Hi, I'd like us to do a wall-mounted hand coffee grinder: beans in at the top, turn a handle, pull out a drawer of ground coffee. It's for people with small, old-fashioned kitchens who have no worktop to spare and don't want a noisy electric one. It hangs between worktop and wall cupboards, so keep it under 450 mm high, 300 mm wide including the swing of the handle, and 180 mm out from the wall. Empty, it should stay under 2.5 kg, because it goes on ordinary plaster with two of the customer's own 4 mm countersunk screws.

It should hold 100 g of beans and take 20 g of grounds before the drawer needs emptying. The grind has to go from filter to cafetière, say 0.3 to 1.2 mm, and stay where it's set. Normal grinding shouldn't take more than 30 N at the handle. Somebody will heave on it when a bean jams, so 100 N there mustn't bend or loosen anything, and the bean container has to survive a 50 N sideways knock at its upper edge. People must be able to take the grinding part off for cleaning while the rest stays on the wall. Expect steam and damp cloths, but only dry coffee inside. Whatever touches coffee must comply with EU 1935/2004.

We're planning on 3,000 a year, split over several colour schemes, a few hundred of each at a time. It has to cost us no more than about 60 euros to make, or the shops can't sell it at 150. How you make it and who supplies what is up to you.

The designer's answer:

## What the wall and the hand ask for

Three loads size the parts.

- **Jammed burrs:** I take a crank radius of 115.5 mm, so 100 N gives 100 × 0.1155 = 11.6 N m through the whole drive.
- **Prying:** the knob's middle stands 152 mm in front of the board. 100 N there, pushing up, pries the mill about its upper flange, 30 mm above the screws: 100 × 152 / 30 = 507 N, or about 253 N a screw.
- **Knock:** 50 N at the top of the hopper's rim, 108 mm above the middle of its joint, gives 5.4 N m.

I estimate the grinding torque at up to 2.9 N m, still to be measured. That is 25 N at 115.5 mm. An 80 mm crank would need 36 N, over the limit.

## Which way the shaft points

| Choice | Option | At the brief's limits | Result |
|---|---|---|---|
| Drive | Upright shaft, crank on top | crank and knob sweep 129.5 mm, so it reaches 259 mm from the wall | too deep |
| | Upright shaft, bevel gears | fits, but adds two gears and a bearing | more parts to pay for |
| | Level shaft, direct crank | 179 mm deep | chosen |
| Burrs | Flat discs | gap changes 1 mm per turn of an M6 nut | coarse to set |
| | Cone, 30° a side | 0.5 mm per turn; room for cracking flutes | chosen |
| Setting | Threaded ring behind | faces the wall | mill must come off |
| | Nut in front | reached in use | chosen |
| Back | Iron plate, 4 mm | 1.5 kg in place of 0.5 kg of wood: about 3.2 kg in all | too heavy |
| | Beech, 15 mm | about 2.2 kg in all | chosen |

Hopper, mill and drawer stand in one column, so coffee falls through. The board is 366 mm high: its wall holes, 312 mm apart, lie below the box and above the lid, where a screwdriver reaches them.

## Making beans travel sideways

On a level shaft, weight alone doesn't push beans into the burrs. A two-flight worm on the shaft drives them toward the wall. The running burr's five flutes are 5 mm deep and leave about 8 mm to the fixed burr's throat, so a bean can enter and crack against its ribs. Fine teeth, 36 against 30, cut the pieces. The teeth run out before the rim, where plain lands size the grounds.

Both rotating parts are cross-pinned to a 10 mm shaft. It runs in an oil-filled bronze bush in front and in the acetal rear cover behind.

## Setting the gap and holding it

The shaft slides through a square hole in the crank. Turning the adjusting nut clockwise draws it forward and closes the burrs; a spring pushes it back. Travel is 1.2 mm to burr contact and 1.6 mm to the rear cover, so the gap runs from 0 to 2.8 × sin 30° = 1.4 mm. A cap nut locks the adjusting nut, and both turn with the shaft.

The worm pulls the shaft forward, by an estimated 60 N, which would close the gap. The spring must beat that at its weakest. At about 8 N/mm, from 31.5 mm free to 21.6 mm at coarse, it gives 79 N; at fine, 101 N. A shim keeps it off the bush's face.

## Following 11.6 N m from knob to board

- **Knob pin:** 100 N at the knob's outer end, 23.3 mm out, on a 5.97 mm axle: 112 MPa; cold-drawn, this steel yields at no less than 375.
- **Crank arm:** 100 N × 108 mm on about 175 mm³ near the hub: about 62 MPa, against 250 at yield for GJS-400 iron.
- **Shaft square:** 7.92 mm across flats; the circle inside it sees 16 × 11,550 / (π × 7.92³) = 118 MPa in torsion. The knob's middle overhangs the bush by 28 mm, which adds up to 57 MPa in bending. Together √(57² + 3 × 118²) = 212 MPa, against about 345 at yield for 420 even when annealed.
- **Burr pin:** 11,550 / 10 = 1,155 N at each of two shear planes, or 144 MPa on 8 mm² of spring-hard steel, which bears over 500.
- **Fixed burr:** an M4 set screw in its keyway takes 11,550 / 22.5 = 513 N, or 58 MPa in shear; soft 304 yields at about 120.
- **Board:** M5 screws run into T-nuts. 253 N on a 194 mm² flange is 1.3 MPa on the beech, which bears about 7 across the grain. Wood screws would wear their holes each time the mill comes off.

## Colours in small batches

Slip-cast stoneware needs only cheap plaster moulds, and a batch of a few hundred in another colour needs only another glaze. Fired sizes stray by 1 to 2%, so nothing fits closely: the drawer has 0.75 mm a side, and the hopper's 38 mm spigot sits in a 40 mm socket filled with food-grade, neutral-curing silicone. An acetoxy grade would rust the bare iron.

## Pieces and how they are made at 3,000 a year

| Piece | Material | Process and what it asks |
|---|---|---|
| Housing | cast iron | sand-cast with one core, bored, painted outside; 2° draft, stock on seats |
| Crank | ductile iron | sand-cast, faced, broached, painted; flat parting |
| Burrs | stainless 420 | investment-cast, hardened, ground; teeth draw along the axis |
| Feed worm | stainless 304 | investment-cast, drilled; flights under half a turn |
| Shaft | stainless 420 | turned, milled, cross-drilled |
| Rear cover | acetal | moulded, then register and bore cut in one chucking |
| Spring | stainless 304 | coiled, ends ground |
| Knob pin | free-cutting steel | turned, slotted, nickel-plated |
| Crank knob | beech | turned, painted |
| Board, box | beech | sawn, routed, drilled, stained, varnished; joints left bare for glue |
| Hopper, lid, drawer | stoneware | made by a pottery; walls of 3 to 5 mm |

Bush, shim, nuts, washers, screws, T-nuts, spring pins and dowels are bought in standard sizes.

## Building it from the back

1. Drive the T-nuts into the board from behind. Glue the box and screw it to the board, also from behind.
2. Press in the bush. Slide in the fixed burr and tighten its set screw.
3. Pin worm and running burr to the shaft, add spring and shim, and pass it through the bush from inside. Screw on the rear cover.
4. Fit crank with knob, washer, adjusting nut and cap nut.
5. Screw the mill to the board, cement in the hopper, and add lid and drawer.

## Check against the brief

| Target | Verdict |
|---|---|
| 450 × 300 × 180 mm | met: 366 high, 259 across the swing, 179 deep |
| 2.5 kg | met by estimate: about 2.2 kg, though I aimed at 1.9 |
| Two 4 mm wall screws | met: 4.5 mm holes, 11 mm countersinks |
| 100 g of beans | met: the globe holds about 370 mL, some 130 g at 0.35 g/mL |
| 20 g of grounds | met by volume: 100 mL level, against about 60; the heap forms at the back, so to be tried |
| 0.3 to 1.2 mm grind | gap met, 0 to 1.4 mm; grain size to be tested |
| Setting stays put | the nuts are locked; to be tested whether the spring's 79 N always beats the worm's thrust |
| 30 N in grinding | to be tested; 25 N estimated |
| 100 N on the handle | bending: met by the sums above as far as the board; whether repeated jams loosen anything, and the wall screws' hold in plaster, are to be tested |
| 50 N knock | 5.4 N m gives about 0.4 MPa in the silicone; to be tested |
| Mill off, board on the wall | met: two screws from the front; the hopper comes with it |
| Steam and damp cloths | outside mostly painted, varnished, plated or glazed; the washer under the adjusting nut is stainless steel, as a blackened one may rust; to be tested |
| EU 1935/2004 | not shown yet: suppliers' declarations for all that touches coffee, and migration tests of glaze, silicone and acetal |
| Colours in batches | met by the glaze |
| 60 euros | not costed, which needs quotes before release; direct drive, plaster moulds, sand castings and standard parts serve it |

The length of the housing's nose gives fingers room, for which ISO 13854 asks 25 mm. With nose and shaft 18 mm shorter, the crank would pass the globe by only 10.1 mm, or about 9.5 mm when a light push toward the wall rocks it on its square, which can nip a finger. As built it passes by about 28 mm, and still by about 25 mm when it is pushed and the globe is fired 2% too large and sits 1 mm forward in its socket. That worst case has little to spare: measure it on the first mills, and lengthen nose and shaft by up to 1 mm if it falls short. The nose costs depth, 161 + 18 = 179 mm.

Trade-offs I accept:
- Changing the grind takes two 10 mm spanners.
- The crank must be parked aside before the drawer comes out.
- The mill screws stand close to the drum, so they need a slim driver.
- The iron is bare inside and must be cleaned dry.
- The hubs of running burr and worm may be spongy; the first castings should be cut open.

design.py (build123d, millimetres) builds the pieces and their assembly, and ends with product, the parts list, where each made piece names the folder of its shop programs. Its other words: bodies: what moves as one, the first standing still; joins: how the copies of a body hold; joints: a tree, each at 0 in the pose drawn; after: joints that move first; holds_by: the pair that keeps a setting, or hand, or load; loose: taken away before the rest moves; stops: copies that meet at the end of a range; couples: gears, screws, belts and cables; springs: their two ends; order: each copy with the way it comes from, and how far; show: about six seconds of the product at work; stands: false if it is held, hung or bolted down; mounted: what a wall, door or bench holds; comes_out: pulls right out; yearly: how many are made in a year; spec: the ratings, loads, sizes and flows of such a product. Part 1 of 2:

FILE: design.py
"""Wall coffee grinder: a stoneware hopper, a cast-iron cone mill and a drawer box on a beech board.

Pieces on the board are built with z out from the wall and y up; hopper and lid with z up.
"""
from math import asin, degrees, radians, sqrt, tan

from build123d import *


# Backboard
BOARD_W, BOARD_H = 143, 366
BOARD_T = 15
CORNER_W, CORNER_H = 22, 32
COVE_R = 5
WALL_HOLE_PITCH, WALL_HOLE_D, WALL_SINK_D = 312, 4.5, 11  # for 4 mm countersunk wall screws
SHAFT_HEIGHT, BOX_HEIGHT = 148, 78.5  # centres, above the board's lower end

# Drawer box
FRONT_W, FRONT_H = 86, 67
WINDOW_W, WINDOW_H, WINDOW_R = 58, 39, 6
BOX_T, BOX_DEPTH, GROOVE = 12, 57, 6
BOX_H = WINDOW_H + 2 * BOX_T
SHELF_W, GROOVE_Y = WINDOW_W + 2 * GROOVE, (WINDOW_H + GROOVE) / 2
FIXING_X, FIXING_PITCH = (WINDOW_W + BOX_T) / 2, 20  # dowels in front, screws behind
DOWEL_D, DOWEL_PLAY, DOWEL_L, DOWEL_IN_FRONT, GLUE_ROOM = 6, 0.05, 20, 8, 0.5
BOX_SCREW_D, BOX_SCREW_L, BOX_CLEAR_D, BOX_PILOT_D, BOX_PILOT_L = 3, 30, 3.4, 2.1, 17
INLET_W, INLET_L, INLET_R, INLET_Z = 37, 22, 6, 16  # in the top, larger than the passage of the chute

# Pottery
DRAWER_W, DRAWER_H, DRAWER_KNOB_D = 56.5, 37.5, 16
DRAWER_L, TRAY_H, CLAY = 73, 33, 3
GLOBE_R, GLOBE_Z = 48, 63
BEAD_R, BEAD_Z, BEAD_H, WAIST_R = 24, 11.5, 7.5, 22.5
THROAT_R, RIM_R, RIM_H, HOPPER_H = 26.5, 31, 4, 114
SPIGOT_D, MOUTH_R = 38, 22.5
LID_R, LID_EDGE, LID_H, LID_KNOB_D, LID_KNOB_Z = 25, 5, 10.5, 15, 17
LID_FLANGE = 6

# Housing: z from the board's face, y from the shaft
FLANGE_R, DRUM_R, BOSS_R = 30.5, 27.5, 16.5
FLANGE_Z, DRUM_Z, DOME_Z, BOSS_Z, NOSE_Z, NOSE_R = 5, 36, 65, 76, 121, 12  # the nose keeps room for a finger between crank and globe
NECK_R, BOWL_R, COLLAR_R, COLLAR_ROUND = 19.5, 26, 27.5, 3.5
NECK_Y, BAND_Y, COLLAR_Y = 30, 39.5, 45
NECK_Z = 52
SEAM_H, SEAM_ANGLE = 0.4, 4
CHUTE_W, CHUTE_R, CHUTE_RIB_R = 42, 9, 2.5
CHUTE_Z, CHUTE_GAP, PASSAGE_W, PASSAGE_Z = 30.5, 0.5, 34, 8  # it ends just above the box
CHUTE_Y = BOX_HEIGHT + BOX_H / 2 + CHUTE_GAP - SHAFT_HEIGHT
EAR_X, EAR_R, EAR_FLARE = 34.5, 10, 7
MILL_SCREW_PITCH, EAR_HOLE_D, EAR_SINK_D = 75, 5.5, 10
EAR_T = 8
RECESS_D, RECESS_Z, CHAMBER_D, SEAT_D = 53, 3.2, 48, 47
LUG_Y, LUG_ROOM_W, LUG_BOSS_Z, LUG_TAP_Z, LUG_DRILL_Z = 28, 10, 17, 9.5, 11  # for the cover's screws
SET_SCREW_D, SET_SCREW_L, SET_SCREW_Z = 4, 6, 36  # ISO 4026 M4, from below
SOCKET_D, SOCKET_Y = 40, 34  # leaves 1 mm round the spigot for the cement
FUNNEL_D, FEED_D = SPIGOT_D - 2 * CLAY, 28
BEAN_ROOM_R, BEAN_ROOM_END_R, BEAN_ROOM_Z = 17, 10, 67
STOCK, DRAFT, BLEND = 1.5, 2, 2  # machining stock, draft and fillets of the sand castings
SLOPE = tan(radians(DRAFT))

# Countersunk screws with cross recess, ISO 7046, and the T-nuts behind the board
MILL_SCREW_D, MILL_SCREW_HEAD = 5, 9.3
MILL_SCREW_L, MILL_THREAD_PITCH = 20, 0.8
COVER_SCREW_D, COVER_SCREW_HEAD, COVER_SCREW_L, COVER_THREAD_PITCH = 3, 5.5, 8, 0.5
T_NUT_D, T_NUT_L, T_NUT_FLANGE_D, T_NUT_FLANGE_T = 6.5, 8, 17, 1.2  # DIN 1624 M5
T_NUT_ROOM_D, T_NUT_ROOM = 18, 2

# Burrs: z from the rim, where the grounds leave
BURR_Z, BURR_R, CONE_ANGLE = 27, 20, 30
RING_L, FINE_L, FLARE_Z, RING_MOUTH_R, KEYWAY_W = 14, 6, 11.5, 17.5, 4.4
RUNNER_L, RUNNER_RIM, RUNNER_HUB_D, RUNNER_HUB_L = 17, 2, 16, 10
HOLLOW_R, HOLLOW_END_R, HOLLOW_Z = 17, 11, 5
TOOTH_SKEW = 4  # the cutting faces pass the axis by this much, so that the two sets cross
RING_TEETH, RING_RIBS, RIB_DEPTH = 36, 12, 1.8
RUNNER_TEETH, FLUTES, FLUTE_DEPTH, FLUTE_Z, RUNNER_FINE_L = 30, 5, 5, 12, 9
TOOTH_DEPTH, ROOT_R = 1, 0.6
RING_LAND, RUNNER_LAND = 0.5, 1  # the teeth run out here; the plain lands beyond size the grounds
PIN_D, PIN_Z = 4, -5.5
FINER, COARSER = 1.2, 1.6  # shaft travel from the medium setting to burr contact and to the cover
SEAT_Z, RUNNER_Z = BURR_Z + RING_L, BURR_Z - FINER

# Feed worm
WORM_L, WORM_R, WORM_TAPER, WORM_GAP = 18, 15, 3, 0.3
BLADES, BLADE_T, BLADE_LEAD, BLADE_BLEND = 2, 3, 28, 1
WORM_Z = RUNNER_Z + RUNNER_L + WORM_GAP
PIN_PLACES = (RUNNER_Z + PIN_Z, WORM_Z + WORM_L / 2)

# Rear cover
COVER_D, COVER_T, LUG_W, LUG_HOLE_D = 52, 3, 9.5, 3.4
REGISTER_Z, REGISTER_WALL, COVER_BOSS_D, COVER_BOSS_Z = 8, 2.5, 14, 12
COVER_Z = RECESS_Z - COVER_T

# Shaft and what sits on it: z from the board's face
SHAFT_D, TAIL_D, SQUARE, SQUARE_PILOT_D = 10, 8, 8, 8.2
PLAY, ACETAL_PLAY, DUST_GAP, PRESS = 0.04, 0.06, 0.2, 0.03
SQUARE_PLAY = 0.08  # off the shaft's flats, which slide in the crank as the grind is set
THREAD_D, PITCH, RELIEF_D, RELIEF_L, EDGE = 6, 1, 4.6, 2, 0.5
TAIL_Z, SHOULDER_Z, DUST_Z = 3, COVER_Z + COVER_BOSS_Z + COARSER, WORM_Z + WORM_L + WORM_GAP
SPRING_Z, SQUARE_Z, THREAD_Z, TIP_Z = 93, 122.5, 138.5, 152
SPRING_D, SPRING_WIRE, SPRING_COILS, SPRING_FREE = 15, 1.8, 5, 31.5  # 80 to 100 N, which holds the gap against the worm's thrust
BUSH_D, BUSH_L, BUSH_FLANGE_D, BUSH_FLANGE_T = 16, 10, 22, 3  # ISO 2795, for a shaft of 10
SHIM_D, SHIM_BORE, SHIM_T = 15.85, 10.1, 1  # DIN 988 10 x 16, at the middle of its tolerances
NUT_WASHER_D, NUT_WASHER_BORE, NUT_WASHER_T = 12, 6.4, 1.6  # ISO 7089 M6
NUT_AF, NUT_H = 10, 5.2  # ISO 4032 M6
CAP_HEX_H, CAP_D, CAP_THREAD, CAP_H = 4.8, 9.5, 7.2, 12  # DIN 1587 M6

# Crank
CRANK_R, CRANK_ANGLE, HUB_R, HUB_TAPER, HUB_BLEND = 115.5, -12, 11, 10, 1.5
HUB_L, ARM_T, ARM_EDGE, ARM_Z, EYE_R, EYE_Z = 16, 8, 4, 9, 7.5, 3
ARM_PATH = [(1, 3), (11, 14), (28, 21), (45, 13), (56.5, -8), (66.5, -32), (85, -42), (104, -35.5)]
ARM_ROOT_W, ARM_END_W, RIDGE_W = 16, 9.5, 3.5
EYE = Vector(CRANK_R, 0).rotate(Axis.Z, CRANK_ANGLE)
CRANK_Z = NOSE_Z + BUSH_FLANGE_T
SHIM_Z = CRANK_Z - BUSH_L - SHIM_T
CRANK_FACE_Z = CRANK_Z + HUB_L
NUT_Z = CRANK_FACE_Z + NUT_WASHER_T
CAP_Z = NUT_Z + NUT_H

# Crank knob and its pin
KNOB_D, KNOB_RECESS_D, HEAD_D, SLOT_W = 28, 11, 9, 1.2
KNOB_L, KNOB_NECK_R, KNOB_ROUND, KNOB_BLEND = 23, 7, 10, 4
KNOB_BORE, KNOB_RECESS, KNOB_FLOAT = 6.5, 3.5, 0.3
AXLE_D, AXLE_PLAY, AXLE_IN_EYE, HEAD_RIM, HEAD_H, SLOT_DEPTH = 6, 0.03, 5, 1.8, 3.2, 1.6
STUD_D, STUD_PITCH, STUD_L, STUD_RELIEF_D = 5, 0.8, 8, 3.8
AXLE_L = AXLE_IN_EYE + KNOB_L - KNOB_RECESS + 2 * KNOB_FLOAT

ON_FLOOR = (Align.CENTER, Align.CENTER, Align.MIN)
DRILL_POINT = 118


def polar(radius, angle):
    return Vector(radius, 0).rotate(Axis.Z, angle)


def corner(point):
    """The corner of the sketch in hand that lies nearest to the point."""
    return vertices().sort_by_distance(point)[0]


def drilled(diameter, depth):
    """A blind hole down from the origin, with the drill's point."""
    r = diameter / 2
    with BuildPart() as hole:
        with BuildSketch(Plane.XZ):
            Polygon((0, 0), (0, -depth - r / tan(radians(DRILL_POINT / 2))), (r, -depth), (r, 0), align=None)
        revolve(axis=Axis.Z)
    return hole.part


def coves(face):
    """The hollow moulding along each edge of a face."""
    return [Solid.make_cylinder(COVE_R, e.length, Plane(e @ 0, z_dir=e % 0)) for e in face.outer_wire().edges()]


# ---- Woodwork

BOARD_OUTLINE = [(BOARD_W / 2 - CORNER_W, -BOARD_H / 2), (BOARD_W / 2, CORNER_H - BOARD_H / 2),
                 (BOARD_W / 2, BOARD_H / 2 - CORNER_H), (BOARD_W / 2 - CORNER_W, BOARD_H / 2)]
BOARD_OUTLINE += [(-x, -y) for x, y in BOARD_OUTLINE]
WALL_HOLES = [(0, side * WALL_HOLE_PITCH / 2) for side in (-1, 1)]
EAR_HOLES = [(side * MILL_SCREW_PITCH / 2, 0) for side in (-1, 1)]
FIXINGS = [(side * FIXING_X, level * FIXING_PITCH / 2) for side in (-1, 1) for level in (-1, 1)]
MILL_HOLES = [(x, y + SHAFT_HEIGHT - BOARD_H / 2) for x, y in EAR_HOLES]
BOX_HOLES = [(x, y + BOX_HEIGHT - BOARD_H / 2) for x, y in FIXINGS]


def make_backboard():
    with BuildPart() as board:
        with BuildSketch():
            Polygon(*BOARD_OUTLINE, align=None)
        extrude(amount=-BOARD_T)
        add(coves(faces().sort_by(Axis.Z)[-1]), mode=Mode.SUBTRACT)
        with Locations(*WALL_HOLES):
            CounterSinkHole(WALL_HOLE_D / 2, WALL_SINK_D / 2, counter_sink_angle=90)
        with Locations(*[Pos(x, y, -BOARD_T) * Rot(180, 0, 0) for x, y in MILL_HOLES]):
            CounterBoreHole(T_NUT_D / 2, T_NUT_ROOM_D / 2, T_NUT_ROOM)
        with Locations(*[Pos(x, y, -BOARD_T) * Rot(180, 0, 0) for x, y in BOX_HOLES]):
            CounterSinkHole(BOX_CLEAR_D / 2, BOX_SCREW_D, counter_sink_angle=90)
    return board.part


def make_box_front():
    with BuildPart() as front:
        Box(FRONT_W, FRONT_H, BOARD_T, align=ON_FLOOR)
        add(coves(faces().sort_by(Axis.Z)[-1]), mode=Mode.SUBTRACT)
        with BuildSketch():
            RectangleRounded(WINDOW_W, WINDOW_H, WINDOW_R)
        extrude(amount=BOARD_T, mode=Mode.SUBTRACT)
        with Locations(*[Pos(x, y) * Rot(180, 0, 0) for x, y in FIXINGS]):
            add(drilled(DOWEL_D, DOWEL_IN_FRONT + GLUE_ROOM), mode=Mode.SUBTRACT)
    return front.part


def make_box_side():
    """Grooves for top and floor on the +x face, dowel holes in front, pilot holes behind"""
    with BuildPart() as side:
        Box(BOX_T, BOX_H, BOX_DEPTH, align=ON_FLOOR)
        with Locations(((BOX_T - GROOVE) / 2, 0)), GridLocations(0, 2 * GROOVE_Y, 1, 2):
            Box(GROOVE, GROOVE, BOX_DEPTH, align=ON_FLOOR, mode=Mode.SUBTRACT)
        with Locations((0, 0, BOX_DEPTH)), GridLocations(0, FIXING_PITCH, 1, 2):
            add(drilled(DOWEL_D, DOWEL_L - DOWEL_IN_FRONT + GLUE_ROOM), mode=Mode.SUBTRACT)
        with Locations(Rot(180, 0, 0)), GridLocations(0, FIXING_PITCH, 1, 2):
            add(drilled(BOX_PILOT_D, BOX_PILOT_L), mode=Mode.SUBTRACT)
    return side.part


def make_box_floor():
    with BuildPart() as floor:
        Box(SHELF_W, GROOVE, BOX_DEPTH, align=ON_FLOOR)
    return floor.part


def make_box_top():
    """Rebated at both ends, which leaves a tongue for each groove"""
    with BuildPart() as top:
        Box(SHELF_W, BOX_T, BOX_DEPTH, align=ON_FLOOR)
        with Locations((0, GROOVE / 2)), GridLocations(SHELF_W - GROOVE, 0, 2, 1):
            Box(GROOVE, BOX_T - GROOVE, BOX_DEPTH, align=ON_FLOOR, mode=Mode.SUBTRACT)
        with BuildSketch(Plane.XZ), Locations((0, INLET_Z)):
            RectangleRounded(INLET_W, INLET_L, INLET_R)
        extrude(amount=BOX_T, both=True, mode=Mode.SUBTRACT)
    return top.part


# ---- Pottery, slip-cast and fired to these sizes by a pottery

def on_globe(radius, r, side):
    """The point of the globe's section that lies r from the axis, above (1) or below (-1) its belly."""
    return r, GLOBE_Z + side * sqrt(radius**2 - r**2)


def make_hopper():
    """The wall follows the plaster mould, whose top ring forms the lid's ledge."""
    inner, ledge, spigot = GLOBE_R - CLAY, HOPPER_H - RIM_H, SPIGOT_D / 2
    waist, throat = on_globe(GLOBE_R, WAIST_R, -1), on_globe(GLOBE_R, THROAT_R, 1)
    outlet, mouth = on_globe(inner, WAIST_R - CLAY, -1), on_globe(inner, MOUTH_R, 1)
    bead_foot, bead_top = (BEAD_R - CLAY, BEAD_Z), (WAIST_R, BEAD_Z + BEAD_H)
    rim_foot, rim_top = (RIM_R - 0.5, ledge), (RIM_R - CLAY - 0.5, HOPPER_H - 0.5)
    in_bead, over_spigot = (WAIST_R - CLAY, BEAD_Z + BEAD_H - CLAY), (spigot - CLAY, BEAD_Z + 1)
    under_ledge = (LID_R + 0.5, ledge - CLAY)
    with BuildPart() as hopper:
        with BuildSketch(Plane.XZ):
            with BuildLine():
                Polyline(outlet, in_bead, over_spigot, (spigot - CLAY, 0), (spigot, 0), (spigot, BEAD_Z), bead_foot)
                ThreePointArc(bead_foot, (BEAD_R, BEAD_Z + BEAD_H / 2), bead_top)
                Line(bead_top, waist)
                ThreePointArc(waist, (GLOBE_R, GLOBE_Z), throat)
                Line(throat, rim_foot)
                ThreePointArc(rim_foot, (RIM_R, ledge + RIM_H / 2), rim_top)
                Polyline(rim_top, (LID_R + 1, ledge), (MOUTH_R, ledge), (MOUTH_R, ledge - CLAY), under_ledge, mouth)
                ThreePointArc(mouth, (inner, GLOBE_Z), outlet)
            make_face()
            fillet([corner(p) for p in (waist, throat, outlet, in_bead, over_spigot, mouth)], 1.5)
            fillet([corner(p) for p in (under_ledge, (spigot, 0))], 0.5)
        revolve(axis=Axis.Z)
    return hopper.part


def make_lid():
    flange, stem = MOUTH_R - 1, LID_KNOB_D / 2 - 1.5
    with BuildPart() as lid:
        with BuildSketch(Plane.XZ):
            with BuildLine():
                TangentArc((0, LID_H), (LID_R, LID_EDGE), tangent=(1, 0))
                Polyline((LID_R, LID_EDGE), (LID_R, 0), (flange, 0), (flange, -LID_FLANGE),
                         (flange - CLAY, -LID_FLANGE), (flange - CLAY, LID_EDGE - 1))
                TangentArc((0, LID_H - CLAY), (flange - CLAY, LID_EDGE - 1), tangent=(1, 0))
                Line((0, LID_H - CLAY), (0, LID_H))
            make_face()
            fillet(corner((LID_R, LID_EDGE)), 2)
        revolve(axis=Axis.Z)
        with Locations((0, 0, LID_H - 1)):
            Cylinder(stem, LID_KNOB_Z - LID_H, align=ON_FLOOR)
        with Locations((0, 0, LID_KNOB_Z)):
            Sphere(LID_KNOB_D / 2)
    return lid.part


def make_drawer():
    """Its back is as high as its face, so that it doesn't tip as it comes out"""
    face = DRAWER_L - CLAY - 1
    with BuildPart() as drawer:
        with BuildSketch(), Locations((0, DRAWER_H / 2)):
            RectangleRounded(DRAWER_W, DRAWER_H, WINDOW_R)
        extrude(amount=DRAWER_L)
        fillet(faces().filter_by(Plane.XY).edges(), 1.5)
        with Locations((0, TRAY_H, CLAY)):
            Box(DRAWER_W, DRAWER_H, face - CLAY, align=(Align.CENTER, Align.MIN, Align.MIN), mode=Mode.SUBTRACT)
        with BuildSketch(Plane.XY.offset(CLAY)), Locations((0, CLAY + DRAWER_H / 2)):
            RectangleRounded(DRAWER_W - 2 * CLAY, DRAWER_H, WINDOW_R - CLAY)
        extrude(amount=face - CLAY, mode=Mode.SUBTRACT)
        with Locations((0, DRAWER_H / 2, DRAWER_L)):
            Cylinder(DRAWER_KNOB_D / 3, DRAWER_KNOB_D / 2, align=ON_FLOOR)
            with Locations((0, 0, DRAWER_KNOB_D / 2 + 2)):
                Sphere(DRAWER_KNOB_D / 2)
    return drawer.part


# ---- Housing: sand-cast, parted on x = 0

NECK_AXIS = Axis((0, 0, NECK_Z), (0, 1, 0))
LUGS = [(0, side * LUG_Y) for side in (-1, 1)]


def level(y):
    """A plane across neck and chute; its own y runs out from the wall, and it faces down."""
    return Plane.XZ.offset(-y)


def drafted_duct(width, back, front, radius):
    """The chute's section: its front and back lean away from the parting."""
    lean = width / 2 * SLOPE
    with BuildSketch() as duct:
        Polygon((0, back), (width / 2, back + lean), (width / 2, front - lean), (0, front),
                (-width / 2, front - lean), (-width / 2, back + lean), align=None)
        fillet([v for v in vertices() if abs(v.X) > 1], radius)
    return duct.sketch


def neck_profile(grow=0):
    """Half the section of neck and collar, on the front side of their axis."""
    neck, bowl, band = (NECK_Z + r + grow for r in (NECK_R, BOWL_R, COLLAR_R))
    top = COLLAR_Y + STOCK
    with BuildSketch(Plane.YZ) as profile:
        with BuildLine():
            Polyline((BAND_Y, bowl), (BAND_Y + STOCK * SLOPE, band), (top, band), (top + COLLAR_R * SLOPE, NECK_Z),
                     (0, NECK_Z), (0, neck), (NECK_Y, neck))
            TangentArc((BAND_Y, bowl), (NECK_Y, neck), tangent=(-1, 0))
        make_face()
        fillet(corner((BAND_Y, band)), 1)
        fillet(corner((top, band)), COLLAR_ROUND)
    return profile.sketch

def housing_body():
    """The outside as cast, with stock on back, nose, collar and chute."""
    back, tip = -3 * STOCK, NOSE_Z + STOCK
    with BuildPart() as ear:
        with BuildSketch(Plane.XY.offset(back)):
            with BuildLine():
                end = CenterArc((EAR_X, 0), EAR_R, EAR_FLARE - 90, 180 - 2 * EAR_FLARE)
                Polyline(end @ 0, end @ 0 - (end % 0) * 2 * EAR_R, end @ 1 + (end % 1) * 2 * EAR_R, end @ 1)
            make_face()
        extrude(amount=2 * EAR_T - back)
        split(bisect_by=Plane((MILL_SCREW_PITCH / 2, 0, EAR_T), z_dir=(SLOPE, 0, 1)), keep=Keep.BOTTOM)
        fillet(faces().sort_by(Axis.Z)[-1].edges().sort_by(Axis.X)[1:], 1.5)

    with BuildPart() as body:
        # Drum, dome, boss and nose
        with BuildSketch(Plane.YZ.rotated((0, 0, 180))):
            with BuildLine():
                Polyline((DRUM_R, DRUM_Z), (DRUM_R, back), (0, back), (0, tip + NOSE_R * SLOPE), (NOSE_R, tip),
                         (NOSE_R, BOSS_Z + 0.5), (BOSS_R, BOSS_Z), (BOSS_R, DOME_Z))
                TangentArc((DRUM_R, DRUM_Z), (BOSS_R, DOME_Z), tangent=(0, 1))
            make_face()
            fillet([corner(p) for p in ((NOSE_R, BOSS_Z), (BOSS_R, BOSS_Z))], BLEND)
            fillet(corner((BOSS_R, DOME_Z)), 3 * BLEND)
        revolve(axis=Axis.Z)

        # Neck and collar, with the parting seam down their front
        revolve(neck_profile(), NECK_AXIS)
        fillet(edges(Select.NEW), BLEND)
        seam = revolve(neck_profile(SEAM_H), NECK_AXIS, SEAM_ANGLE, mode=Mode.PRIVATE)
        add(seam.rotate(NECK_AXIS, -SEAM_ANGLE / 2))

        # Chute, blended into the drum, with its rib
        with BuildSketch(level(0)):
            add(drafted_duct(CHUTE_W, back - 2 * CHUTE_R, CHUTE_Z, CHUTE_R))
        extrude(amount=2 * STOCK - CHUTE_Y)
        split(bisect_by=Plane.XY.offset(back))
        fillet([e for e in edges() if e.center().Z > 0 and -DRUM_R - 0.1 < e.bounding_box().min.Y and e.bounding_box().max.Y < -DRUM_R / 2
                and e.bounding_box().max.Z < CHUTE_Z + 0.1], BLEND)
        with BuildSketch(level(0)), Locations((0, CHUTE_Z - CHUTE_RIB_R / 2)):
            Circle(CHUTE_RIB_R)
        extrude(amount=2 * STOCK - CHUTE_Y)

        # Flange and ears
        with BuildSketch(Plane.YZ):
            root = (DRUM_R - 0.1, FLANGE_Z + 1)
            Polygon((0, back), (FLANGE_R, back), (FLANGE_R, FLANGE_Z), root, (root[0], 2 * FLANGE_Z), (0, 2 * FLANGE_Z), align=None)
            fillet([corner((FLANGE_R, FLANGE_Z)), corner(root)], BLEND)
        revolve(axis=Axis.Z)
        with PolarLocations(0, 2):
            add(ear.part)
        fillet([e for e in edges().filter_by(GeomType.ELLIPSE) if abs(e.center().Z - EAR_T) < 1 and abs(e.center().X) < DRUM_R + 0.1], BLEND)

        # Boss for the cover's upper screw
        with BuildSketch(Plane.YZ):
            Polygon((LUG_Y, back), (LUG_Y + LUG_W / 2, back), (LUG_Y + LUG_W / 2, LUG_BOSS_Z - 1), (LUG_Y, LUG_BOSS_Z), align=None)
            fillet(corner((LUG_Y + LUG_W / 2, LUG_BOSS_Z)), BLEND)
        revolve(axis=Axis((0, LUG_Y, 0), (0, 0, 1)))
    return body.part

def housing_core(prints=15):
    """The room inside as cast, with three prints: burr chamber, bean room, funnel and passage"""
    cored, shoulder = SEAT_D / 2 - STOCK, SEAT_Z - STOCK
    end, socket, funnel = COLLAR_Y + prints, NECK_Z + SOCKET_D / 2 - STOCK, NECK_Z + FUNNEL_D / 2
    with BuildPart() as core:
        with BuildSketch(Plane.YZ):
            Polygon((0, -prints - 1), (cored, -prints), (cored, shoulder - 0.5), (BEAN_ROOM_R, shoulder), (BEAN_ROOM_R, SEAT_Z + 3),
                    (BEAN_ROOM_R - WORM_TAPER, DUST_Z + 1), (BEAN_ROOM_END_R, BEAN_ROOM_Z), (0, BEAN_ROOM_Z + 1), align=None)
            fillet([corner(p) for p in ((cored, shoulder), (BEAN_ROOM_END_R, BEAN_ROOM_Z))], BLEND)
        revolve(axis=Axis.Z)
        with BuildSketch(Plane.YZ):
            Polygon((0, NECK_Z), (end + 1, NECK_Z), (end, socket), (SOCKET_Y + STOCK + 0.5, socket), (SOCKET_Y + STOCK, funnel),
                    (SOCKET_Y, funnel), (DRUM_R, NECK_Z + FEED_D / 2), (0, NECK_Z + FEED_D / 2), align=None)
            fillet(corner((SOCKET_Y + STOCK, socket)), BLEND)
        revolve(axis=NECK_AXIS)
        with BuildSketch(level(0)):
            add(drafted_duct(PASSAGE_W, PASSAGE_Z, BURR_Z - 2, INLET_R))
        extrude(amount=prints - CHUTE_Y)
    return core.part


def make_housing():
    with BuildPart() as housing:
        add(housing_body())
        add(housing_core(), mode=Mode.SUBTRACT)
        with Locations((0, CHUTE_Y)):
            Box(BOARD_W, COLLAR_Y - CHUTE_Y, NOSE_Z, align=(Align.CENTER, Align.MIN, Align.MIN), mode=Mode.INTERSECT)
        for diameter, depth in ((RECESS_D, RECESS_Z), (CHAMBER_D, BURR_Z - 1), (SEAT_D, SEAT_Z), (BUSH_D, NOSE_Z)):
            Cylinder(diameter / 2, depth, align=ON_FLOOR, mode=Mode.SUBTRACT)
        with BuildSketch():
            SlotCenterToCenter(2 * LUG_Y, LUG_ROOM_W, rotation=90)
        extrude(amount=RECESS_Z, mode=Mode.SUBTRACT)
        with Locations(*[Pos(x, y) * Rot(180, 0, 0) for x, y in LUGS]):
            Hole(COVER_SCREW_D / 2, LUG_TAP_Z)
            add(drilled(COVER_SCREW_D - COVER_THREAD_PITCH, LUG_DRILL_Z), mode=Mode.SUBTRACT)
        with BuildSketch(level(COLLAR_Y)), Locations((0, NECK_Z)):
            Circle(SOCKET_D / 2)
        extrude(amount=COLLAR_Y - SOCKET_Y, mode=Mode.SUBTRACT)
        with Locations(*[(x, y, EAR_T) for x, y in EAR_HOLES]):
            CounterSinkHole(EAR_HOLE_D / 2, EAR_SINK_D / 2, EAR_T, counter_sink_angle=90)
        with Locations(level(-DRUM_R)), Locations((0, SET_SCREW_Z)):
            Hole(SET_SCREW_D / 2, SET_SCREW_L)
    return housing.part


def make_rear_cover():
    """Centred in the burr chamber by its register and screwed on by two lugs. It carries the shaft's tail
    and stops the coarse setting"""
    register, boss = (CHAMBER_D - PLAY) / 2, COVER_BOSS_D / 2
    inside = register - REGISTER_WALL
    roots = [(inside - (REGISTER_Z - COVER_T) * SLOPE, COVER_T), (boss, COVER_T)]
    with BuildPart() as cover:
        with BuildSketch(Plane.XZ):
            Polygon((0, 0), (register, 0), (register, REGISTER_Z - EDGE), (register - EDGE, REGISTER_Z), (inside, REGISTER_Z), *roots,
                    (boss - (COVER_BOSS_Z - COVER_T) * SLOPE, COVER_BOSS_Z), (0, COVER_BOSS_Z), align=None)
            fillet([corner(p) for p in roots], 1)
        revolve(axis=Axis.Z)
        with BuildSketch():
            Circle(COVER_D / 2)
            SlotCenterToCenter(2 * LUG_Y, LUG_W, rotation=90)
        extrude(amount=COVER_T)
        Hole(TAIL_D / 2)
        with Locations(*[Pos(x, y) * Rot(180, 0, 0) for x, y in LUGS]):
            CounterSinkHole(LUG_HOLE_D / 2, COVER_SCREW_D, counter_sink_angle=90)
    return cover.part


# ---- Burrs: investment-cast, hardened, lands and fits ground

def cone_r(z):
    return BURR_R - z * tan(radians(CONE_ANGLE))


def gullets(count, width, side, levels, root_r=0):
    """The gaps between saw teeth. side: 1 in the fixed burr, -1 on the running one; width: share of the pitch;
    levels: (z, radius of the lands, depth)."""
    def on_face(r, turn=0):
        return polar(r, side * (degrees(asin(TOOTH_SKEW / r)) + turn))

    with BuildPart() as gap:
        for z, r, depth in levels:
            root, clear, heel = on_face(r + side * depth), on_face(r - side * 2), on_face(r, width * 360 / count)
            beyond = heel + (heel - root) * 0.2
            with BuildSketch(Plane.XY.offset(z)):
                with BuildLine():
                    Polyline(root, beyond, beyond - beyond.normalized() * side * 2, clear, close=True)
                make_face()
                if root_r:
                    fillet(corner(root), root_r)
        loft(ruled=True)
    return [Rot(0, 0, k * 360 / count) * gap.part for k in range(count)]


def run_out(z, land, full):
    """How far the fine gullets are lifted out of the cone at z: by nothing at full, by their whole depth at the land."""
    return TOOTH_DEPTH * (full - z) / (full - land)


def make_fixed_burr(stock=0):
    """Coarse ribs behind a flared mouth crack the beans for the fine teeth. It slides into its seat; the keyway opens
    toward the fitter, and its closed end behind the set screw keeps the ring on its shoulder. With stock: as cast."""
    outside, throat, lead_in = (SEAT_D - PLAY) / 2, cone_r(FINE_L), 1
    teeth = [(z, cone_r(z) - max(run_out(z, RING_LAND, FINE_L), 0), TOOTH_DEPTH) for z in (-0.5, FINE_L, FINE_L + 4)]
    ribs = [(z, throat, RIB_DEPTH) for z in (1, RING_L + 0.5)]
    with BuildPart() as ring:
        with BuildSketch(Plane.XZ):
            Polygon((BURR_R - stock, 0), (outside + stock, 0), (outside + stock, RING_L - lead_in - stock),
                    (outside - lead_in - stock, RING_L + stock), (RING_MOUTH_R - stock, RING_L + stock),
                    (throat - stock, FLARE_Z), (throat - stock, FINE_L), align=None)
        revolve(axis=Axis.Z)
        add(gullets(RING_TEETH, 0.75, 1, teeth), mode=Mode.SUBTRACT)
        add(gullets(RING_RIBS, 0.65, 1, ribs), mode=Mode.SUBTRACT)
        with BuildSketch(level(SET_SCREW_L - DRUM_R)):
            SlotCenterToCenter(2 * (SET_SCREW_Z - BURR_Z), KEYWAY_W, rotation=90)
        keyway = extrude(amount=SET_SCREW_L, mode=Mode.PRIVATE)
        add(keyway.fillet(ROOT_R, keyway.faces().sort_by(Axis.Y)[-1].edges()), mode=Mode.SUBTRACT)
    return ring.part


def make_running_burr(stock=0):
    """Deep flutes carry the beans round and up to the fine teeth. With stock: as cast, without holes."""
    hub, nose = RUNNER_HUB_D / 2, RUNNER_L + stock
    hollow = [(hub, HOLLOW_Z), (HOLLOW_END_R, HOLLOW_Z)]
    teeth = [(-1.5, cone_r(-1.5) + run_out(-1.5, RUNNER_LAND, RUNNER_FINE_L), TOOTH_DEPTH),
             *[(z, cone_r(RUNNER_FINE_L), TOOTH_DEPTH) for z in (RUNNER_FINE_L, FLUTE_Z)]]
    flutes = [(3, cone_r(3) + 3, 2), *[(z, cone_r(FLUTE_Z), FLUTE_DEPTH) for z in (FLUTE_Z, RUNNER_L + 1)]]
    with BuildPart() as burr:
        with BuildSketch(Plane.XZ):
            Polygon((HOLLOW_R, -RUNNER_RIM), (BURR_R + stock, -RUNNER_RIM), (BURR_R + stock, 0), (cone_r(nose) + stock, nose), (0, nose),
                    (0, -RUNNER_HUB_L), (hub, -RUNNER_HUB_L), *hollow, align=None)
            fillet([corner(p) for p in hollow], 1.5)
        revolve(axis=Axis.Z)
        add(gullets(RUNNER_TEETH, 0.75, -1, teeth), mode=Mode.SUBTRACT)
        add(gullets(FLUTES, 0.7, -1, flutes, ROOT_R), mode=Mode.SUBTRACT)
        if not stock:
            Hole(SHAFT_D / 2)
            with Locations(Pos(0, 0, PIN_Z) * Rot(0, 90, 0)):
                Hole(PIN_D / 2)
    return burr.part


# ---- Feed worm: investment-cast, its bore reamed

def flights(section):
    """Left-handed, each less than half a turn, so that they draw along the axis."""
    start = BLADE_T / 2 + BLADE_BLEND
    path = Helix(BLADE_LEAD, WORM_L - 2 * start, WORM_R, center=(0, 0, start), lefthand=True)
    flight = Solid.sweep(Plane.XZ * Pos(0, start) * section.face(), path, is_frenet=True)
    return [Rot(0, 0, k * 360 / BLADES) * flight for k in range(BLADES)]


def make_feed_worm(holes=True):
    """Turned clockwise, it pushes the beans from the funnel into the burrs' mouth."""
    root = RUNNER_HUB_D / 2 - 0.1
    with BuildSketch() as blade:
        with Locations((root, 0)):
            Rectangle(WORM_R, BLADE_T, align=(Align.MIN, Align.CENTER))
            Rectangle(1, BLADE_T + 2 * BLADE_BLEND - 0.1, align=(Align.MAX, Align.CENTER))
        fillet([corner((root, side * BLADE_T / 2)) for side in (-1, 1)], BLADE_BLEND - 0.1)
    with BuildPart() as worm:
        Cylinder(RUNNER_HUB_D / 2, WORM_L, align=ON_FLOOR)
        add(flights(blade.sketch))
        Cone(WORM_R, WORM_R - WORM_TAPER, WORM_L, align=ON_FLOOR, mode=Mode.INTERSECT)
        if holes:
            Hole(SHAFT_D / 2)
            with Locations(Pos(0, 0, WORM_L / 2) * Rot(0, 90, 0)):
                Hole(PIN_D / 2)
    return worm.part


# ---- Shaft, crank and knob

TAIL_R, SEAT_R, DUST_R = (TAIL_D - ACETAL_PLAY) / 2, (SHAFT_D - PLAY) / 2, (BUSH_D - DUST_GAP) / 2
SHAFT_REAR = [(TAIL_R - EDGE, TAIL_Z), (TAIL_R, TAIL_Z + EDGE), (TAIL_R, SHOULDER_Z), (SEAT_R, SHOULDER_Z),
              (SEAT_R, DUST_Z), (DUST_R, DUST_Z)]
SHAFT_FRONT = [(DUST_R, SPRING_Z - EDGE), (DUST_R - EDGE, SPRING_Z), (SEAT_R, SPRING_Z), (SEAT_R, THREAD_Z - EDGE), (SEAT_R - EDGE, THREAD_Z),
               (RELIEF_D / 2, THREAD_Z), (RELIEF_D / 2, THREAD_Z + RELIEF_L),
               (THREAD_D / 2, THREAD_Z + RELIEF_L), (THREAD_D / 2, TIP_Z - 0.7), (THREAD_D / 2 - 0.7, TIP_Z)]


def make_shaft():
    """Tail bearing, seat of burr and worm, a collar that bears the spring and keeps the coffee off it, journal, square and M6 thread"""
    with BuildPart() as shaft:
        with BuildSketch(Plane.XZ):
            Polygon((0, TAIL_Z), *SHAFT_REAR, *SHAFT_FRONT, (0, TIP_Z), align=None)
        revolve(axis=Axis.Z)
        with BuildSketch(Plane.XY.offset(SQUARE_Z)):
            Circle(DUST_R)
            Rectangle(SQUARE - SQUARE_PLAY, SQUARE - SQUARE_PLAY, mode=Mode.SUBTRACT)
        extrude(amount=THREAD_Z - SQUARE_Z, mode=Mode.SUBTRACT)
        with Locations(*[Pos(0, 0, z) * Rot(0, 90, 0) for z in PIN_PLACES]):
            Hole(PIN_D / 2)
    return shaft.part


def arm_section(width):
    """A flat ridge on each face, bevelled flanks and round edges."""
    with BuildSketch() as section:
        with BuildLine():
            edge = ThreePointArc((width / 2 - 1, -ARM_EDGE / 2), (width / 2, 0), (width / 2 - 1, ARM_EDGE / 2))
            for end, y in ((edge @ 0, -ARM_T / 2), (edge @ 1, ARM_T / 2)):
                Polyline(end, (RIDGE_W / 2, y), (-RIDGE_W / 2, y), (-end.X, end.Y))
            mirror(edge, about=Plane.YZ)
        make_face()
    return section.sketch


def crank_casting():
    """Parted through the middle of the arm, with stock on both faces of the hub and on the eye's front."""
    path, steps = Spline(*ARM_PATH, EYE), 24
    with BuildPart() as casting:
        for k in range(steps + 1):
            t = k / steps
            across = Plane(path @ t + (0, 0, ARM_Z), x_dir=Vector(0, 0, 1).cross(path % t), z_dir=path % t)
            with BuildSketch(across):
                add(arm_section(ARM_ROOT_W + (ARM_END_W - ARM_ROOT_W) * t))
        loft()
        for centre, radius, back in (((0, 0), HUB_R, -STOCK), (EYE, EYE_R, EYE_Z)):
            for end, taper in ((HUB_L + STOCK, HUB_TAPER), (back, DRAFT)):
                with BuildSketch(Plane.XY.offset(ARM_Z)), Locations(centre):
                    Circle(radius)
                extrude(amount=end - ARM_Z, taper=taper)
        fillet([e for e in edges().filter_by(GeomType.BSPLINE)
                if all(HUB_R - 1.3 < Vector(p.X, p.Y).length < HUB_R + 0.1 for p in e.positions((0, 0.5, 1)))], HUB_BLEND)
    return casting.part


def make_crank():
    with BuildPart() as crank:
        add(crank_casting())
        Box(3 * CRANK_R, 3 * CRANK_R, HUB_L, align=ON_FLOOR, mode=Mode.INTERSECT)
        Hole(SQUARE_PILOT_D / 2)
        Box(SQUARE, SQUARE, HUB_L, align=ON_FLOOR, mode=Mode.SUBTRACT)
        with Locations((EYE.X, EYE.Y, HUB_L)):
            CounterBoreHole(STUD_D / 2, AXLE_D / 2, AXLE_IN_EYE)
    return crank.part


def knob_outline():
    """From the face round the bulge to the end of the neck, as radius and z."""
    centre = Vector(KNOB_D / 2 - KNOB_ROUND, KNOB_L - KNOB_ROUND + 0.3)
    face, neck = (centre + Vector(r, z) for r, z in (
        (sqrt(KNOB_ROUND**2 - (KNOB_L - centre.Y) ** 2), KNOB_L - centre.Y),
        (KNOB_NECK_R - centre.X, -sqrt(KNOB_ROUND**2 - (KNOB_NECK_R - centre.X) ** 2))))
    with BuildLine() as outline:
        ThreePointArc(face, (KNOB_D / 2, centre.Y), neck)
        Line(neck, (KNOB_NECK_R, 0))
        fillet(corner(neck), KNOB_BLEND)
    return outline.line


def make_crank_knob():
    with BuildPart() as knob:
        with BuildSketch(Plane.XZ):
            with BuildLine():
                add(knob_outline())
                Polyline(vertices().sort_by(Axis.Y)[-1], (0, KNOB_L), (0, 0), (KNOB_NECK_R, 0))
            make_face()
        revolve(axis=Axis.Z)
        with Locations((0, 0, KNOB_L)):
            CounterBoreHole(KNOB_BORE / 2, KNOB_RECESS_D / 2, KNOB_RECESS)
    return knob.part


STUD_RELIEF_L, AXLE_R = 2 * STUD_PITCH, (AXLE_D - AXLE_PLAY) / 2
PIN_OUTLINE = [(STUD_D / 2 - 0.6, -STUD_L), (STUD_D / 2, 0.6 - STUD_L), (STUD_D / 2, -STUD_RELIEF_L), (STUD_RELIEF_D / 2, -STUD_RELIEF_L),
               (STUD_RELIEF_D / 2, 0), (AXLE_R, 0), (AXLE_R, AXLE_L), (HEAD_D / 2, AXLE_L), (HEAD_D / 2, AXLE_L + HEAD_RIM)]


def make_knob_pin():
    """The plain axle stands in a reamed seat in the crank, which keeps the bending off the thread; its shoulder leaves the knob free."""
    top = AXLE_L + HEAD_H
    with BuildPart() as pin:
        with BuildSketch(Plane.XZ):
            with BuildLine():
                Polyline((0, top), (0, -STUD_L), *PIN_OUTLINE)
                TangentArc((0, top), PIN_OUTLINE[-1], tangent=(1, 0))
            make_face()
        revolve(axis=Axis.Z)
        with Locations((0, 0, top)):
            Box(2 * HEAD_D, SLOT_W, 2 * SLOT_DEPTH, mode=Mode.SUBTRACT)
    return pin.part


def make_spring():
    """The room that the coils take at the medium setting"""
    return tube(SPRING_D, SPRING_D - 2 * SPRING_WIRE, SHIM_Z - SPRING_Z)


# ---- Standard parts

def tube(outside, bore, length):
    with BuildPart() as part:
        Cylinder(outside / 2, length, align=ON_FLOOR)
        Hole(bore / 2)
    return part.part


def make_dowel():
    with BuildPart() as dowel:
        Cylinder((DOWEL_D - DOWEL_PLAY) / 2, DOWEL_L, align=ON_FLOOR)
        chamfer(edges().filter_by(GeomType.CIRCLE), EDGE)
    return dowel.part


def countersunk_screw(d, length, head, tip_d, tip_l):
    """With a cross recess."""
    with BuildPart() as screw:
        with BuildSketch(Plane.XZ):
            Polygon((0, 0), (0, -length), (tip_d / 2, -length), (d / 2, tip_l - length), (d / 2, (d - head) / 2), (head / 2, 0), align=None)
        revolve(axis=Axis.Z)
        with BuildSketch(Plane.XZ, Plane.YZ):
            Polygon((-d / 2, 0), (-d / 8, -0.45 * d), (d / 8, -0.45 * d), (d / 2, 0), align=None)
        extrude(amount=d / 9, both=True, mode=Mode.SUBTRACT)
    return screw.part


def make_box_screw():
    return countersunk_screw(BOX_SCREW_D, BOX_SCREW_L, 2 * BOX_SCREW_D, 0.08 * BOX_SCREW_D, 1.2 * BOX_SCREW_D)


def make_mill_screw():
    return countersunk_screw(MILL_SCREW_D, MILL_SCREW_L, MILL_SCREW_HEAD, MILL_SCREW_D - 2 * EDGE, EDGE)


def make_cover_screw():
    return countersunk_screw(COVER_SCREW_D, COVER_SCREW_L, COVER_SCREW_HEAD, COVER_SCREW_D - EDGE, EDGE / 2)


def make_t_nut():
    """Without the four prongs that it drives into the wood"""
    with BuildPart() as nut:
        Cylinder(T_NUT_D / 2, T_NUT_L, align=ON_FLOOR)
        Cylinder(T_NUT_FLANGE_D / 2, T_NUT_FLANGE_T, align=(Align.CENTER, Align.CENTER, Align.MAX))
        Hole(MILL_SCREW_D / 2)
    return nut.part


def make_bush():
    """Oil-filled bronze: the shaft runs in it, the crank on its flange and the spring's shim on its inner end."""
    with BuildPart() as bush:
        Cylinder((BUSH_D + PRESS) / 2, BUSH_L - BUSH_FLANGE_T, align=(Align.CENTER, Align.CENTER, Align.MAX))
        chamfer(edges().sort_by(Axis.Z)[0], EDGE)
        Cylinder(BUSH_FLANGE_D / 2, BUSH_FLANGE_T, align=ON_FLOOR)
        Hole(SHAFT_D / 2)
    return bush.part

def make_set_screw():
    with BuildPart() as screw:
        Cylinder(SET_SCREW_D / 2, SET_SCREW_L, align=(Align.CENTER, Align.CENTER, Align.MAX))
        chamfer(edges().sort_by(Axis.Z)[0], 0.45)
        with BuildSketch():
            RegularPolygon(SET_SCREW_D / 4, 6, major_radius=False)
        extrude(amount=-2.3, mode=Mode.SUBTRACT)
    return screw.part


def make_spring_pin():
    """As it sits in its hole, without its slit"""
    return tube(PIN_D, 0.6 * PIN_D, RUNNER_HUB_D)


def hexagon(height):
    with BuildPart() as blank:
        Cylinder(NUT_AF * 0.6, height, align=ON_FLOOR)
        chamfer(edges().filter_by(GeomType.CIRCLE), NUT_AF * 0.1 - 0.05)
        with BuildSketch():
            RegularPolygon(NUT_AF / 2, 6, major_radius=False)
        extrude(amount=height, mode=Mode.INTERSECT)
    return blank.part


def make_adjusting_nut():
    with BuildPart() as nut:
        add(hexagon(NUT_H))
        Hole(THREAD_D / 2)
    return nut.part


def make_cap_nut():
    with BuildPart() as nut:
        with Locations((0, 0, CAP_H - CAP_D / 2)):
            Sphere(CAP_D / 2, arc_size1=0, align=None)
        Cylinder(CAP_D / 2, CAP_H - CAP_D / 2, align=ON_FLOOR)
        add(hexagon(CAP_HEX_H))
        Cylinder(THREAD_D / 2, CAP_THREAD, align=ON_FLOOR, mode=Mode.SUBTRACT)
    return nut.part


def on_board(height, x=0, y=0, out=0):
    """The place of a piece whose z points out from the wall."""
    return Pos(x, -out, height + y) * Rot(90, 0, 0)


def on_shaft(out, x=0, y=0):
    return on_board(SHAFT_HEIGHT, x, y, out)


HOPPER_HEIGHT = SHAFT_HEIGHT + SOCKET_Y
LID_HEIGHT = HOPPER_HEIGHT + HOPPER_H - RIM_H
MILL_SCREW_Z = EAR_T - (EAR_SINK_D - MILL_SCREW_HEAD) / 2
COVER_SCREW_Z = COVER_Z + COVER_SCREW_D - COVER_SCREW_HEAD / 2

if __name__ == "__main__":
    side, dowel, spring_pin = make_box_side(), make_dowel(), make_spring_pin()
    box_screw, mill_screw, cover_screw, t_nut = make_box_screw(), make_mill_screw(), make_cover_screw(), make_t_nut()
    assembly = Compound(children=[
        on_board(BOARD_H / 2) * make_backboard(),  # Backboard-1
        on_board(BOX_HEIGHT, -FIXING_X) * side,  # Box side-1
        on_board(BOX_HEIGHT, FIXING_X) * Rot(0, 0, 180) * side,  # Box side-2
        on_board(BOX_HEIGHT, y=(WINDOW_H + BOX_T) / 2) * make_box_top(),  # Box top-1
        on_board(BOX_HEIGHT, y=-GROOVE_Y) * make_box_floor(),  # Box floor-1
        on_board(BOX_HEIGHT, out=BOX_DEPTH) * make_box_front(),  # Box front-1
        *[on_board(BOX_HEIGHT, x, y, BOX_DEPTH + DOWEL_IN_FRONT - DOWEL_L) * dowel for x, y in FIXINGS],  # Dowel
        *[on_board(BOX_HEIGHT, x, y, -BOARD_T) * Rot(180, 0, 0) * box_screw for x, y in FIXINGS],  # Box screw
        on_board(BOX_HEIGHT, y=-WINDOW_H / 2) * make_drawer(),  # Drawer-1
        on_shaft(0) * make_housing(),  # Housing-1
        *[on_shaft(MILL_SCREW_Z, x, y) * mill_screw for x, y in EAR_HOLES],  # Mill screw
        *[on_shaft(T_NUT_ROOM - BOARD_T, x, y) * t_nut for x, y in EAR_HOLES],  # T-nut
        on_shaft(COVER_Z) * make_rear_cover(),  # Rear cover-1
        *[on_shaft(COVER_SCREW_Z, x, y) * Rot(180, 0, 0) * cover_screw for x, y in LUGS],  # Cover screw
        on_shaft(BURR_Z) * make_fixed_burr(),  # Fixed burr-1
        on_shaft(SET_SCREW_Z, y=-DRUM_R) * Rot(90, 0, 0) * make_set_screw(),  # Set screw-1
        on_shaft(RUNNER_Z) * make_running_burr(),  # Running burr-1
        on_shaft(WORM_Z) * make_feed_worm(),  # Feed worm-1
        *[on_shaft(z, -RUNNER_HUB_D / 2) * Rot(0, 90, 0) * spring_pin for z in PIN_PLACES],  # Spring pin
        on_shaft(0) * make_shaft(),  # Shaft-1
        on_shaft(SPRING_Z) * make_spring(),  # Spring-1
        on_shaft(SHIM_Z) * tube(SHIM_D, SHIM_BORE, SHIM_T),  # Thrust washer-1
        on_shaft(NOSE_Z) * make_bush(),  # Bush-1
        on_shaft(CRANK_Z) * make_crank(),  # Crank-1
        on_shaft(CRANK_FACE_Z) * tube(NUT_WASHER_D, NUT_WASHER_BORE, NUT_WASHER_T),  # Nut washer-1
        on_shaft(NUT_Z) * Rot(0, 0, 30) * make_adjusting_nut(),  # Adjusting nut-1
        on_shaft(CAP_Z) * Rot(0, 0, 30) * make_cap_nut(),  # Cap nut-1
        on_shaft(CRANK_FACE_Z + KNOB_FLOAT, EYE.X, EYE.Y) * make_crank_knob(),  # Crank knob-1
        on_shaft(CRANK_FACE_Z - AXLE_IN_EYE, EYE.X, EYE.Y) * Rot(0, 0, -35) * make_knob_pin(),  # Knob pin-1
        Pos(0, -NECK_Z, HOPPER_HEIGHT) * make_hopper(),  # Hopper-1
        Pos(0, -NECK_Z, LID_HEIGHT) * make_lid(),  # Lid-1
    ])

FRONT, BACK, UP, DOWN = [0, -1, 0], [0, 1, 0], [0, 0, 1], [0, 0, -1]
AXIS_POINT = [0, -NUT_Z, SHAFT_HEIGHT]
KNOB_POINT = [EYE.X, -CRANK_FACE_Z - KNOB_L / 2, SHAFT_HEIGHT + EYE.Y]
DOWELS = [f"Dowel-{k}" for k in (1, 2, 3, 4)]
STAINED = {"material": "beech", "finish": "rosewood"}
SLACKENED = 630  # turn of the cap nut that frees the whole setting
HAND = 100  # newtons on the knob, with the burrs jammed
KNOCK = 50  # newtons sideways on the hopper's rim

product = {
    "name": "Wall coffee grinder",
    "yearly": 3000,
    "pieces": {
        "Backboard": {"folder": "backboard", **STAINED},
        "Box front": {"folder": "box_front", **STAINED},
        "Box side": {"folder": "box_side", **STAINED},
        "Box top": {"folder": "box_top", **STAINED},
        "Box floor": {"folder": "box_floor", **STAINED},
        "Housing": {"folder": "housing", "material": "cast iron", "finish": "#2b2b2d paint"},
        "Rear cover": {"folder": "rear_cover", "material": "acetal (POM)", "finish": "black plastic"},
        "Fixed burr": {"folder": "fixed_burr", "material": "stainless steel 420", "finish": "stainless steel"},
        "Running burr": {"folder": "running_burr", "material": "stainless steel 420", "finish": "stainless steel"},
        "Feed worm": {"folder": "feed_worm", "material": "stainless steel 304", "finish": "stainless steel"},
        "Shaft": {"folder": "shaft", "material": "stainless steel 420", "finish": "stainless steel",
                  "threads": [{"male": True, "d": THREAD_D, "pitch": PITCH, "from": [0, 0, TIP_Z], "to": [0, 0, THREAD_Z + RELIEF_L]}]},
        "Spring": {"folder": "spring", "material": "stainless steel 304", "finish": "stainless steel"},
        "Crank": {"folder": "crank", "material": "ductile iron", "finish": "#2b2b2d paint",
                  "threads": [{"male": False, "d": STUD_D, "pitch": STUD_PITCH, "from": [EYE.X, EYE.Y, HUB_L - AXLE_IN_EYE], "to": [EYE.X, EYE.Y, EYE_Z]}]},
        "Crank knob": {"folder": "crank_knob", "material": "beech", "finish": "#123c3c paint"},
        "Knob pin": {"folder": "knob_pin", "material": "free-cutting steel 11SMnPb30", "finish": "nickel",
                     "threads": [{"male": True, "d": STUD_D, "pitch": STUD_PITCH, "from": [0, 0, -STUD_L], "to": [0, 0, -STUD_RELIEF_L]}]},
        "Hopper": {"bought": "glazed stoneware globe 96 x 114", "material": "ceramic", "finish": "#a9c84e paint", "grams": 205},
        "Lid": {"bought": "glazed stoneware lid 50", "material": "ceramic", "finish": "#5f9e26 paint", "grams": 30},
        "Drawer": {"bought": "glazed stoneware drawer 56.5 x 37.5 x 73", "material": "ceramic", "finish": "#7fae38 paint", "grams": 90},
        "Dowel": {"bought": "beech dowel 6 x 20", "material": "beech", "finish": "beech"},
        "Box screw": {"bought": "WOOD 3x30"},
        "Mill screw": {"bought": "countersunk screw ISO 7046 M5 x 20", "material": "cold-heading steel C10C",
                       "finish": "brass",
                       "threads": [{"male": True, "d": MILL_SCREW_D, "pitch": MILL_THREAD_PITCH, "from": [0, 0, -MILL_SCREW_L], "to": [0, 0, -MILL_SCREW_D]}]},
        "T-nut": {"bought": "four-prong T-nut DIN 1624 M5 x 8", "material": "steel DC01", "finish": "zinc steel",
                  "threads": [{"male": False, "d": MILL_SCREW_D, "pitch": MILL_THREAD_PITCH, "from": [0, 0, T_NUT_L], "to": [0, 0, 0]}]},
        "Cover screw": {"bought": "countersunk screw ISO 7046 M3 x 8", "material": "stainless steel 304", "finish": "stainless steel",
                        "threads": [{"male": True, "d": COVER_SCREW_D, "pitch": COVER_THREAD_PITCH, "from": [0, 0, -COVER_SCREW_L], "to": [0, 0, -2]}]},
        "Set screw": {"bought": "ISO4026 M4x6", "material": "stainless steel 304", "finish": "stainless steel"},
        "Spring pin": {"bought": "spring pin ISO 8752 4 x 16", "material": "stainless spring steel 301", "finish": "stainless steel"},
        "Thrust washer": {"bought": "shim ring DIN 988 10 x 16 x 1", "material": "stainless spring steel 301", "finish": "stainless steel"},
        "Bush": {"bought": "flanged bush ISO 2795 10 x 16 x 10, food-grade oil", "material": "sintered bronze", "finish": "bronze"},
        "Nut washer": {"bought": "ISO7089 M6", "material": "stainless steel 304", "finish": "stainless steel"},
        "Adjusting nut": {"bought": "ISO4032 M6", "finish": "nickel"},
        "Cap nut": {"bought": "DIN1587 M6", "finish": "nickel"},
    },
    "bodies": {
        "frame": ["Backboard-1"],
        "crank": ["Crank-1", "Knob pin-1", "Nut washer-1", "Thrust washer-1"],
        "knob": ["Crank knob-1"],
        "rotor": ["Shaft-1", "Running burr-1", "Feed worm-1", "Spring pin-1", "Spring pin-2"],
        "adjuster": ["Adjusting nut-1"],
        "cap": ["Cap nut-1"],
        "drawer": ["Drawer-1"],
        "lid": ["Lid-1"],
    },
    "joins": [
        *[[f"Box side-{k}", other, "glue"] for k in (1, 2) for other in ("Box top-1", "Box floor-1", "Box front-1")],
        *[["Box front-1", other, "glue"] for other in ("Box top-1", "Box floor-1", *DOWELS)],
        *[[dowel, f"Box side-{1 + k // 2}", "glue"] for k, dowel in enumerate(DOWELS)],
        *[[f"T-nut-{k}", "Backboard-1", "press"] for k in (1, 2)],
        ["Bush-1", "Housing-1", "press"],
        *[["Spring pin-1", other, "press"] for other in ("Shaft-1", "Running burr-1")],
        *[["Spring pin-2", other, "press"] for other in ("Shaft-1", "Feed worm-1")],
        ["Knob pin-1", "Crank-1", "glue"],  # locking compound on thread and seat, as the knob's drag would undo it
        ["Hopper-1", "Housing-1", "glue"],  # its unglazed spigot is cemented into the bare socket with food-grade, neutral-curing (alkoxy) silicone adhesive
    ],
    "joints": [
        {"name": "crank", "type": "hinge", "on": "frame", "moves": "crank", "at": AXIS_POINT, "axis": BACK, "holds_by": "hand"},
        {"name": "knob", "type": "hinge", "on": "crank", "moves": "knob", "at": KNOB_POINT, "axis": BACK},
        {"name": "lock", "type": "screw", "on": "rotor", "moves": "cap", "at": AXIS_POINT, "axis": FRONT, "pitch": PITCH,
         "range": [0, 360 * (TIP_Z - CAP_Z + EDGE) / PITCH], "comes_out": True},
        {"name": "fineness", "type": "hinge", "on": "crank", "moves": "adjuster", "at": AXIS_POINT, "axis": BACK,
         "range": [-360 * COARSER / PITCH, 360 * FINER / PITCH], "after": {"lock": SLACKENED}, "holds_by": ["Cap nut-1", "Adjusting nut-1"]},
        {"name": "gap", "type": "slide", "on": "crank", "moves": "rotor", "at": AXIS_POINT, "axis": FRONT, "range": [-COARSER, FINER]},  # on the square
        {"name": "drawer", "type": "slide", "on": "frame", "moves": "drawer", "at": [0, -BOX_DEPTH, BOX_HEIGHT], "axis": FRONT,
         "range": [0, DRAWER_L], "comes_out": True},
        {"name": "lid", "type": "slide", "on": "frame", "moves": "lid", "at": [0, -NECK_Z, LID_HEIGHT], "axis": UP, "range": [0, 30], "loose": True},
    ],
    "couples": [{"follows": "gap", "drive": "fineness", "ratio": PITCH / 360, "between": ["Shaft-1", "Adjusting nut-1"]}],
    "stops": [
        {"joint": "gap", "at": FINER, "between": ["Running burr-1", "Fixed burr-1"]},
        {"joint": "gap", "at": -COARSER, "between": ["Shaft-1", "Rear cover-1"]},
        {"joint": "drawer", "at": 0, "between": ["Drawer-1", "Backboard-1"]},
    ],
    "springs": [{"copy": "Spring-1", "from": ["rotor", [0, -SPRING_Z, SHAFT_HEIGHT]], "to": ["crank", [0, -SHIM_Z, SHAFT_HEIGHT]]}],
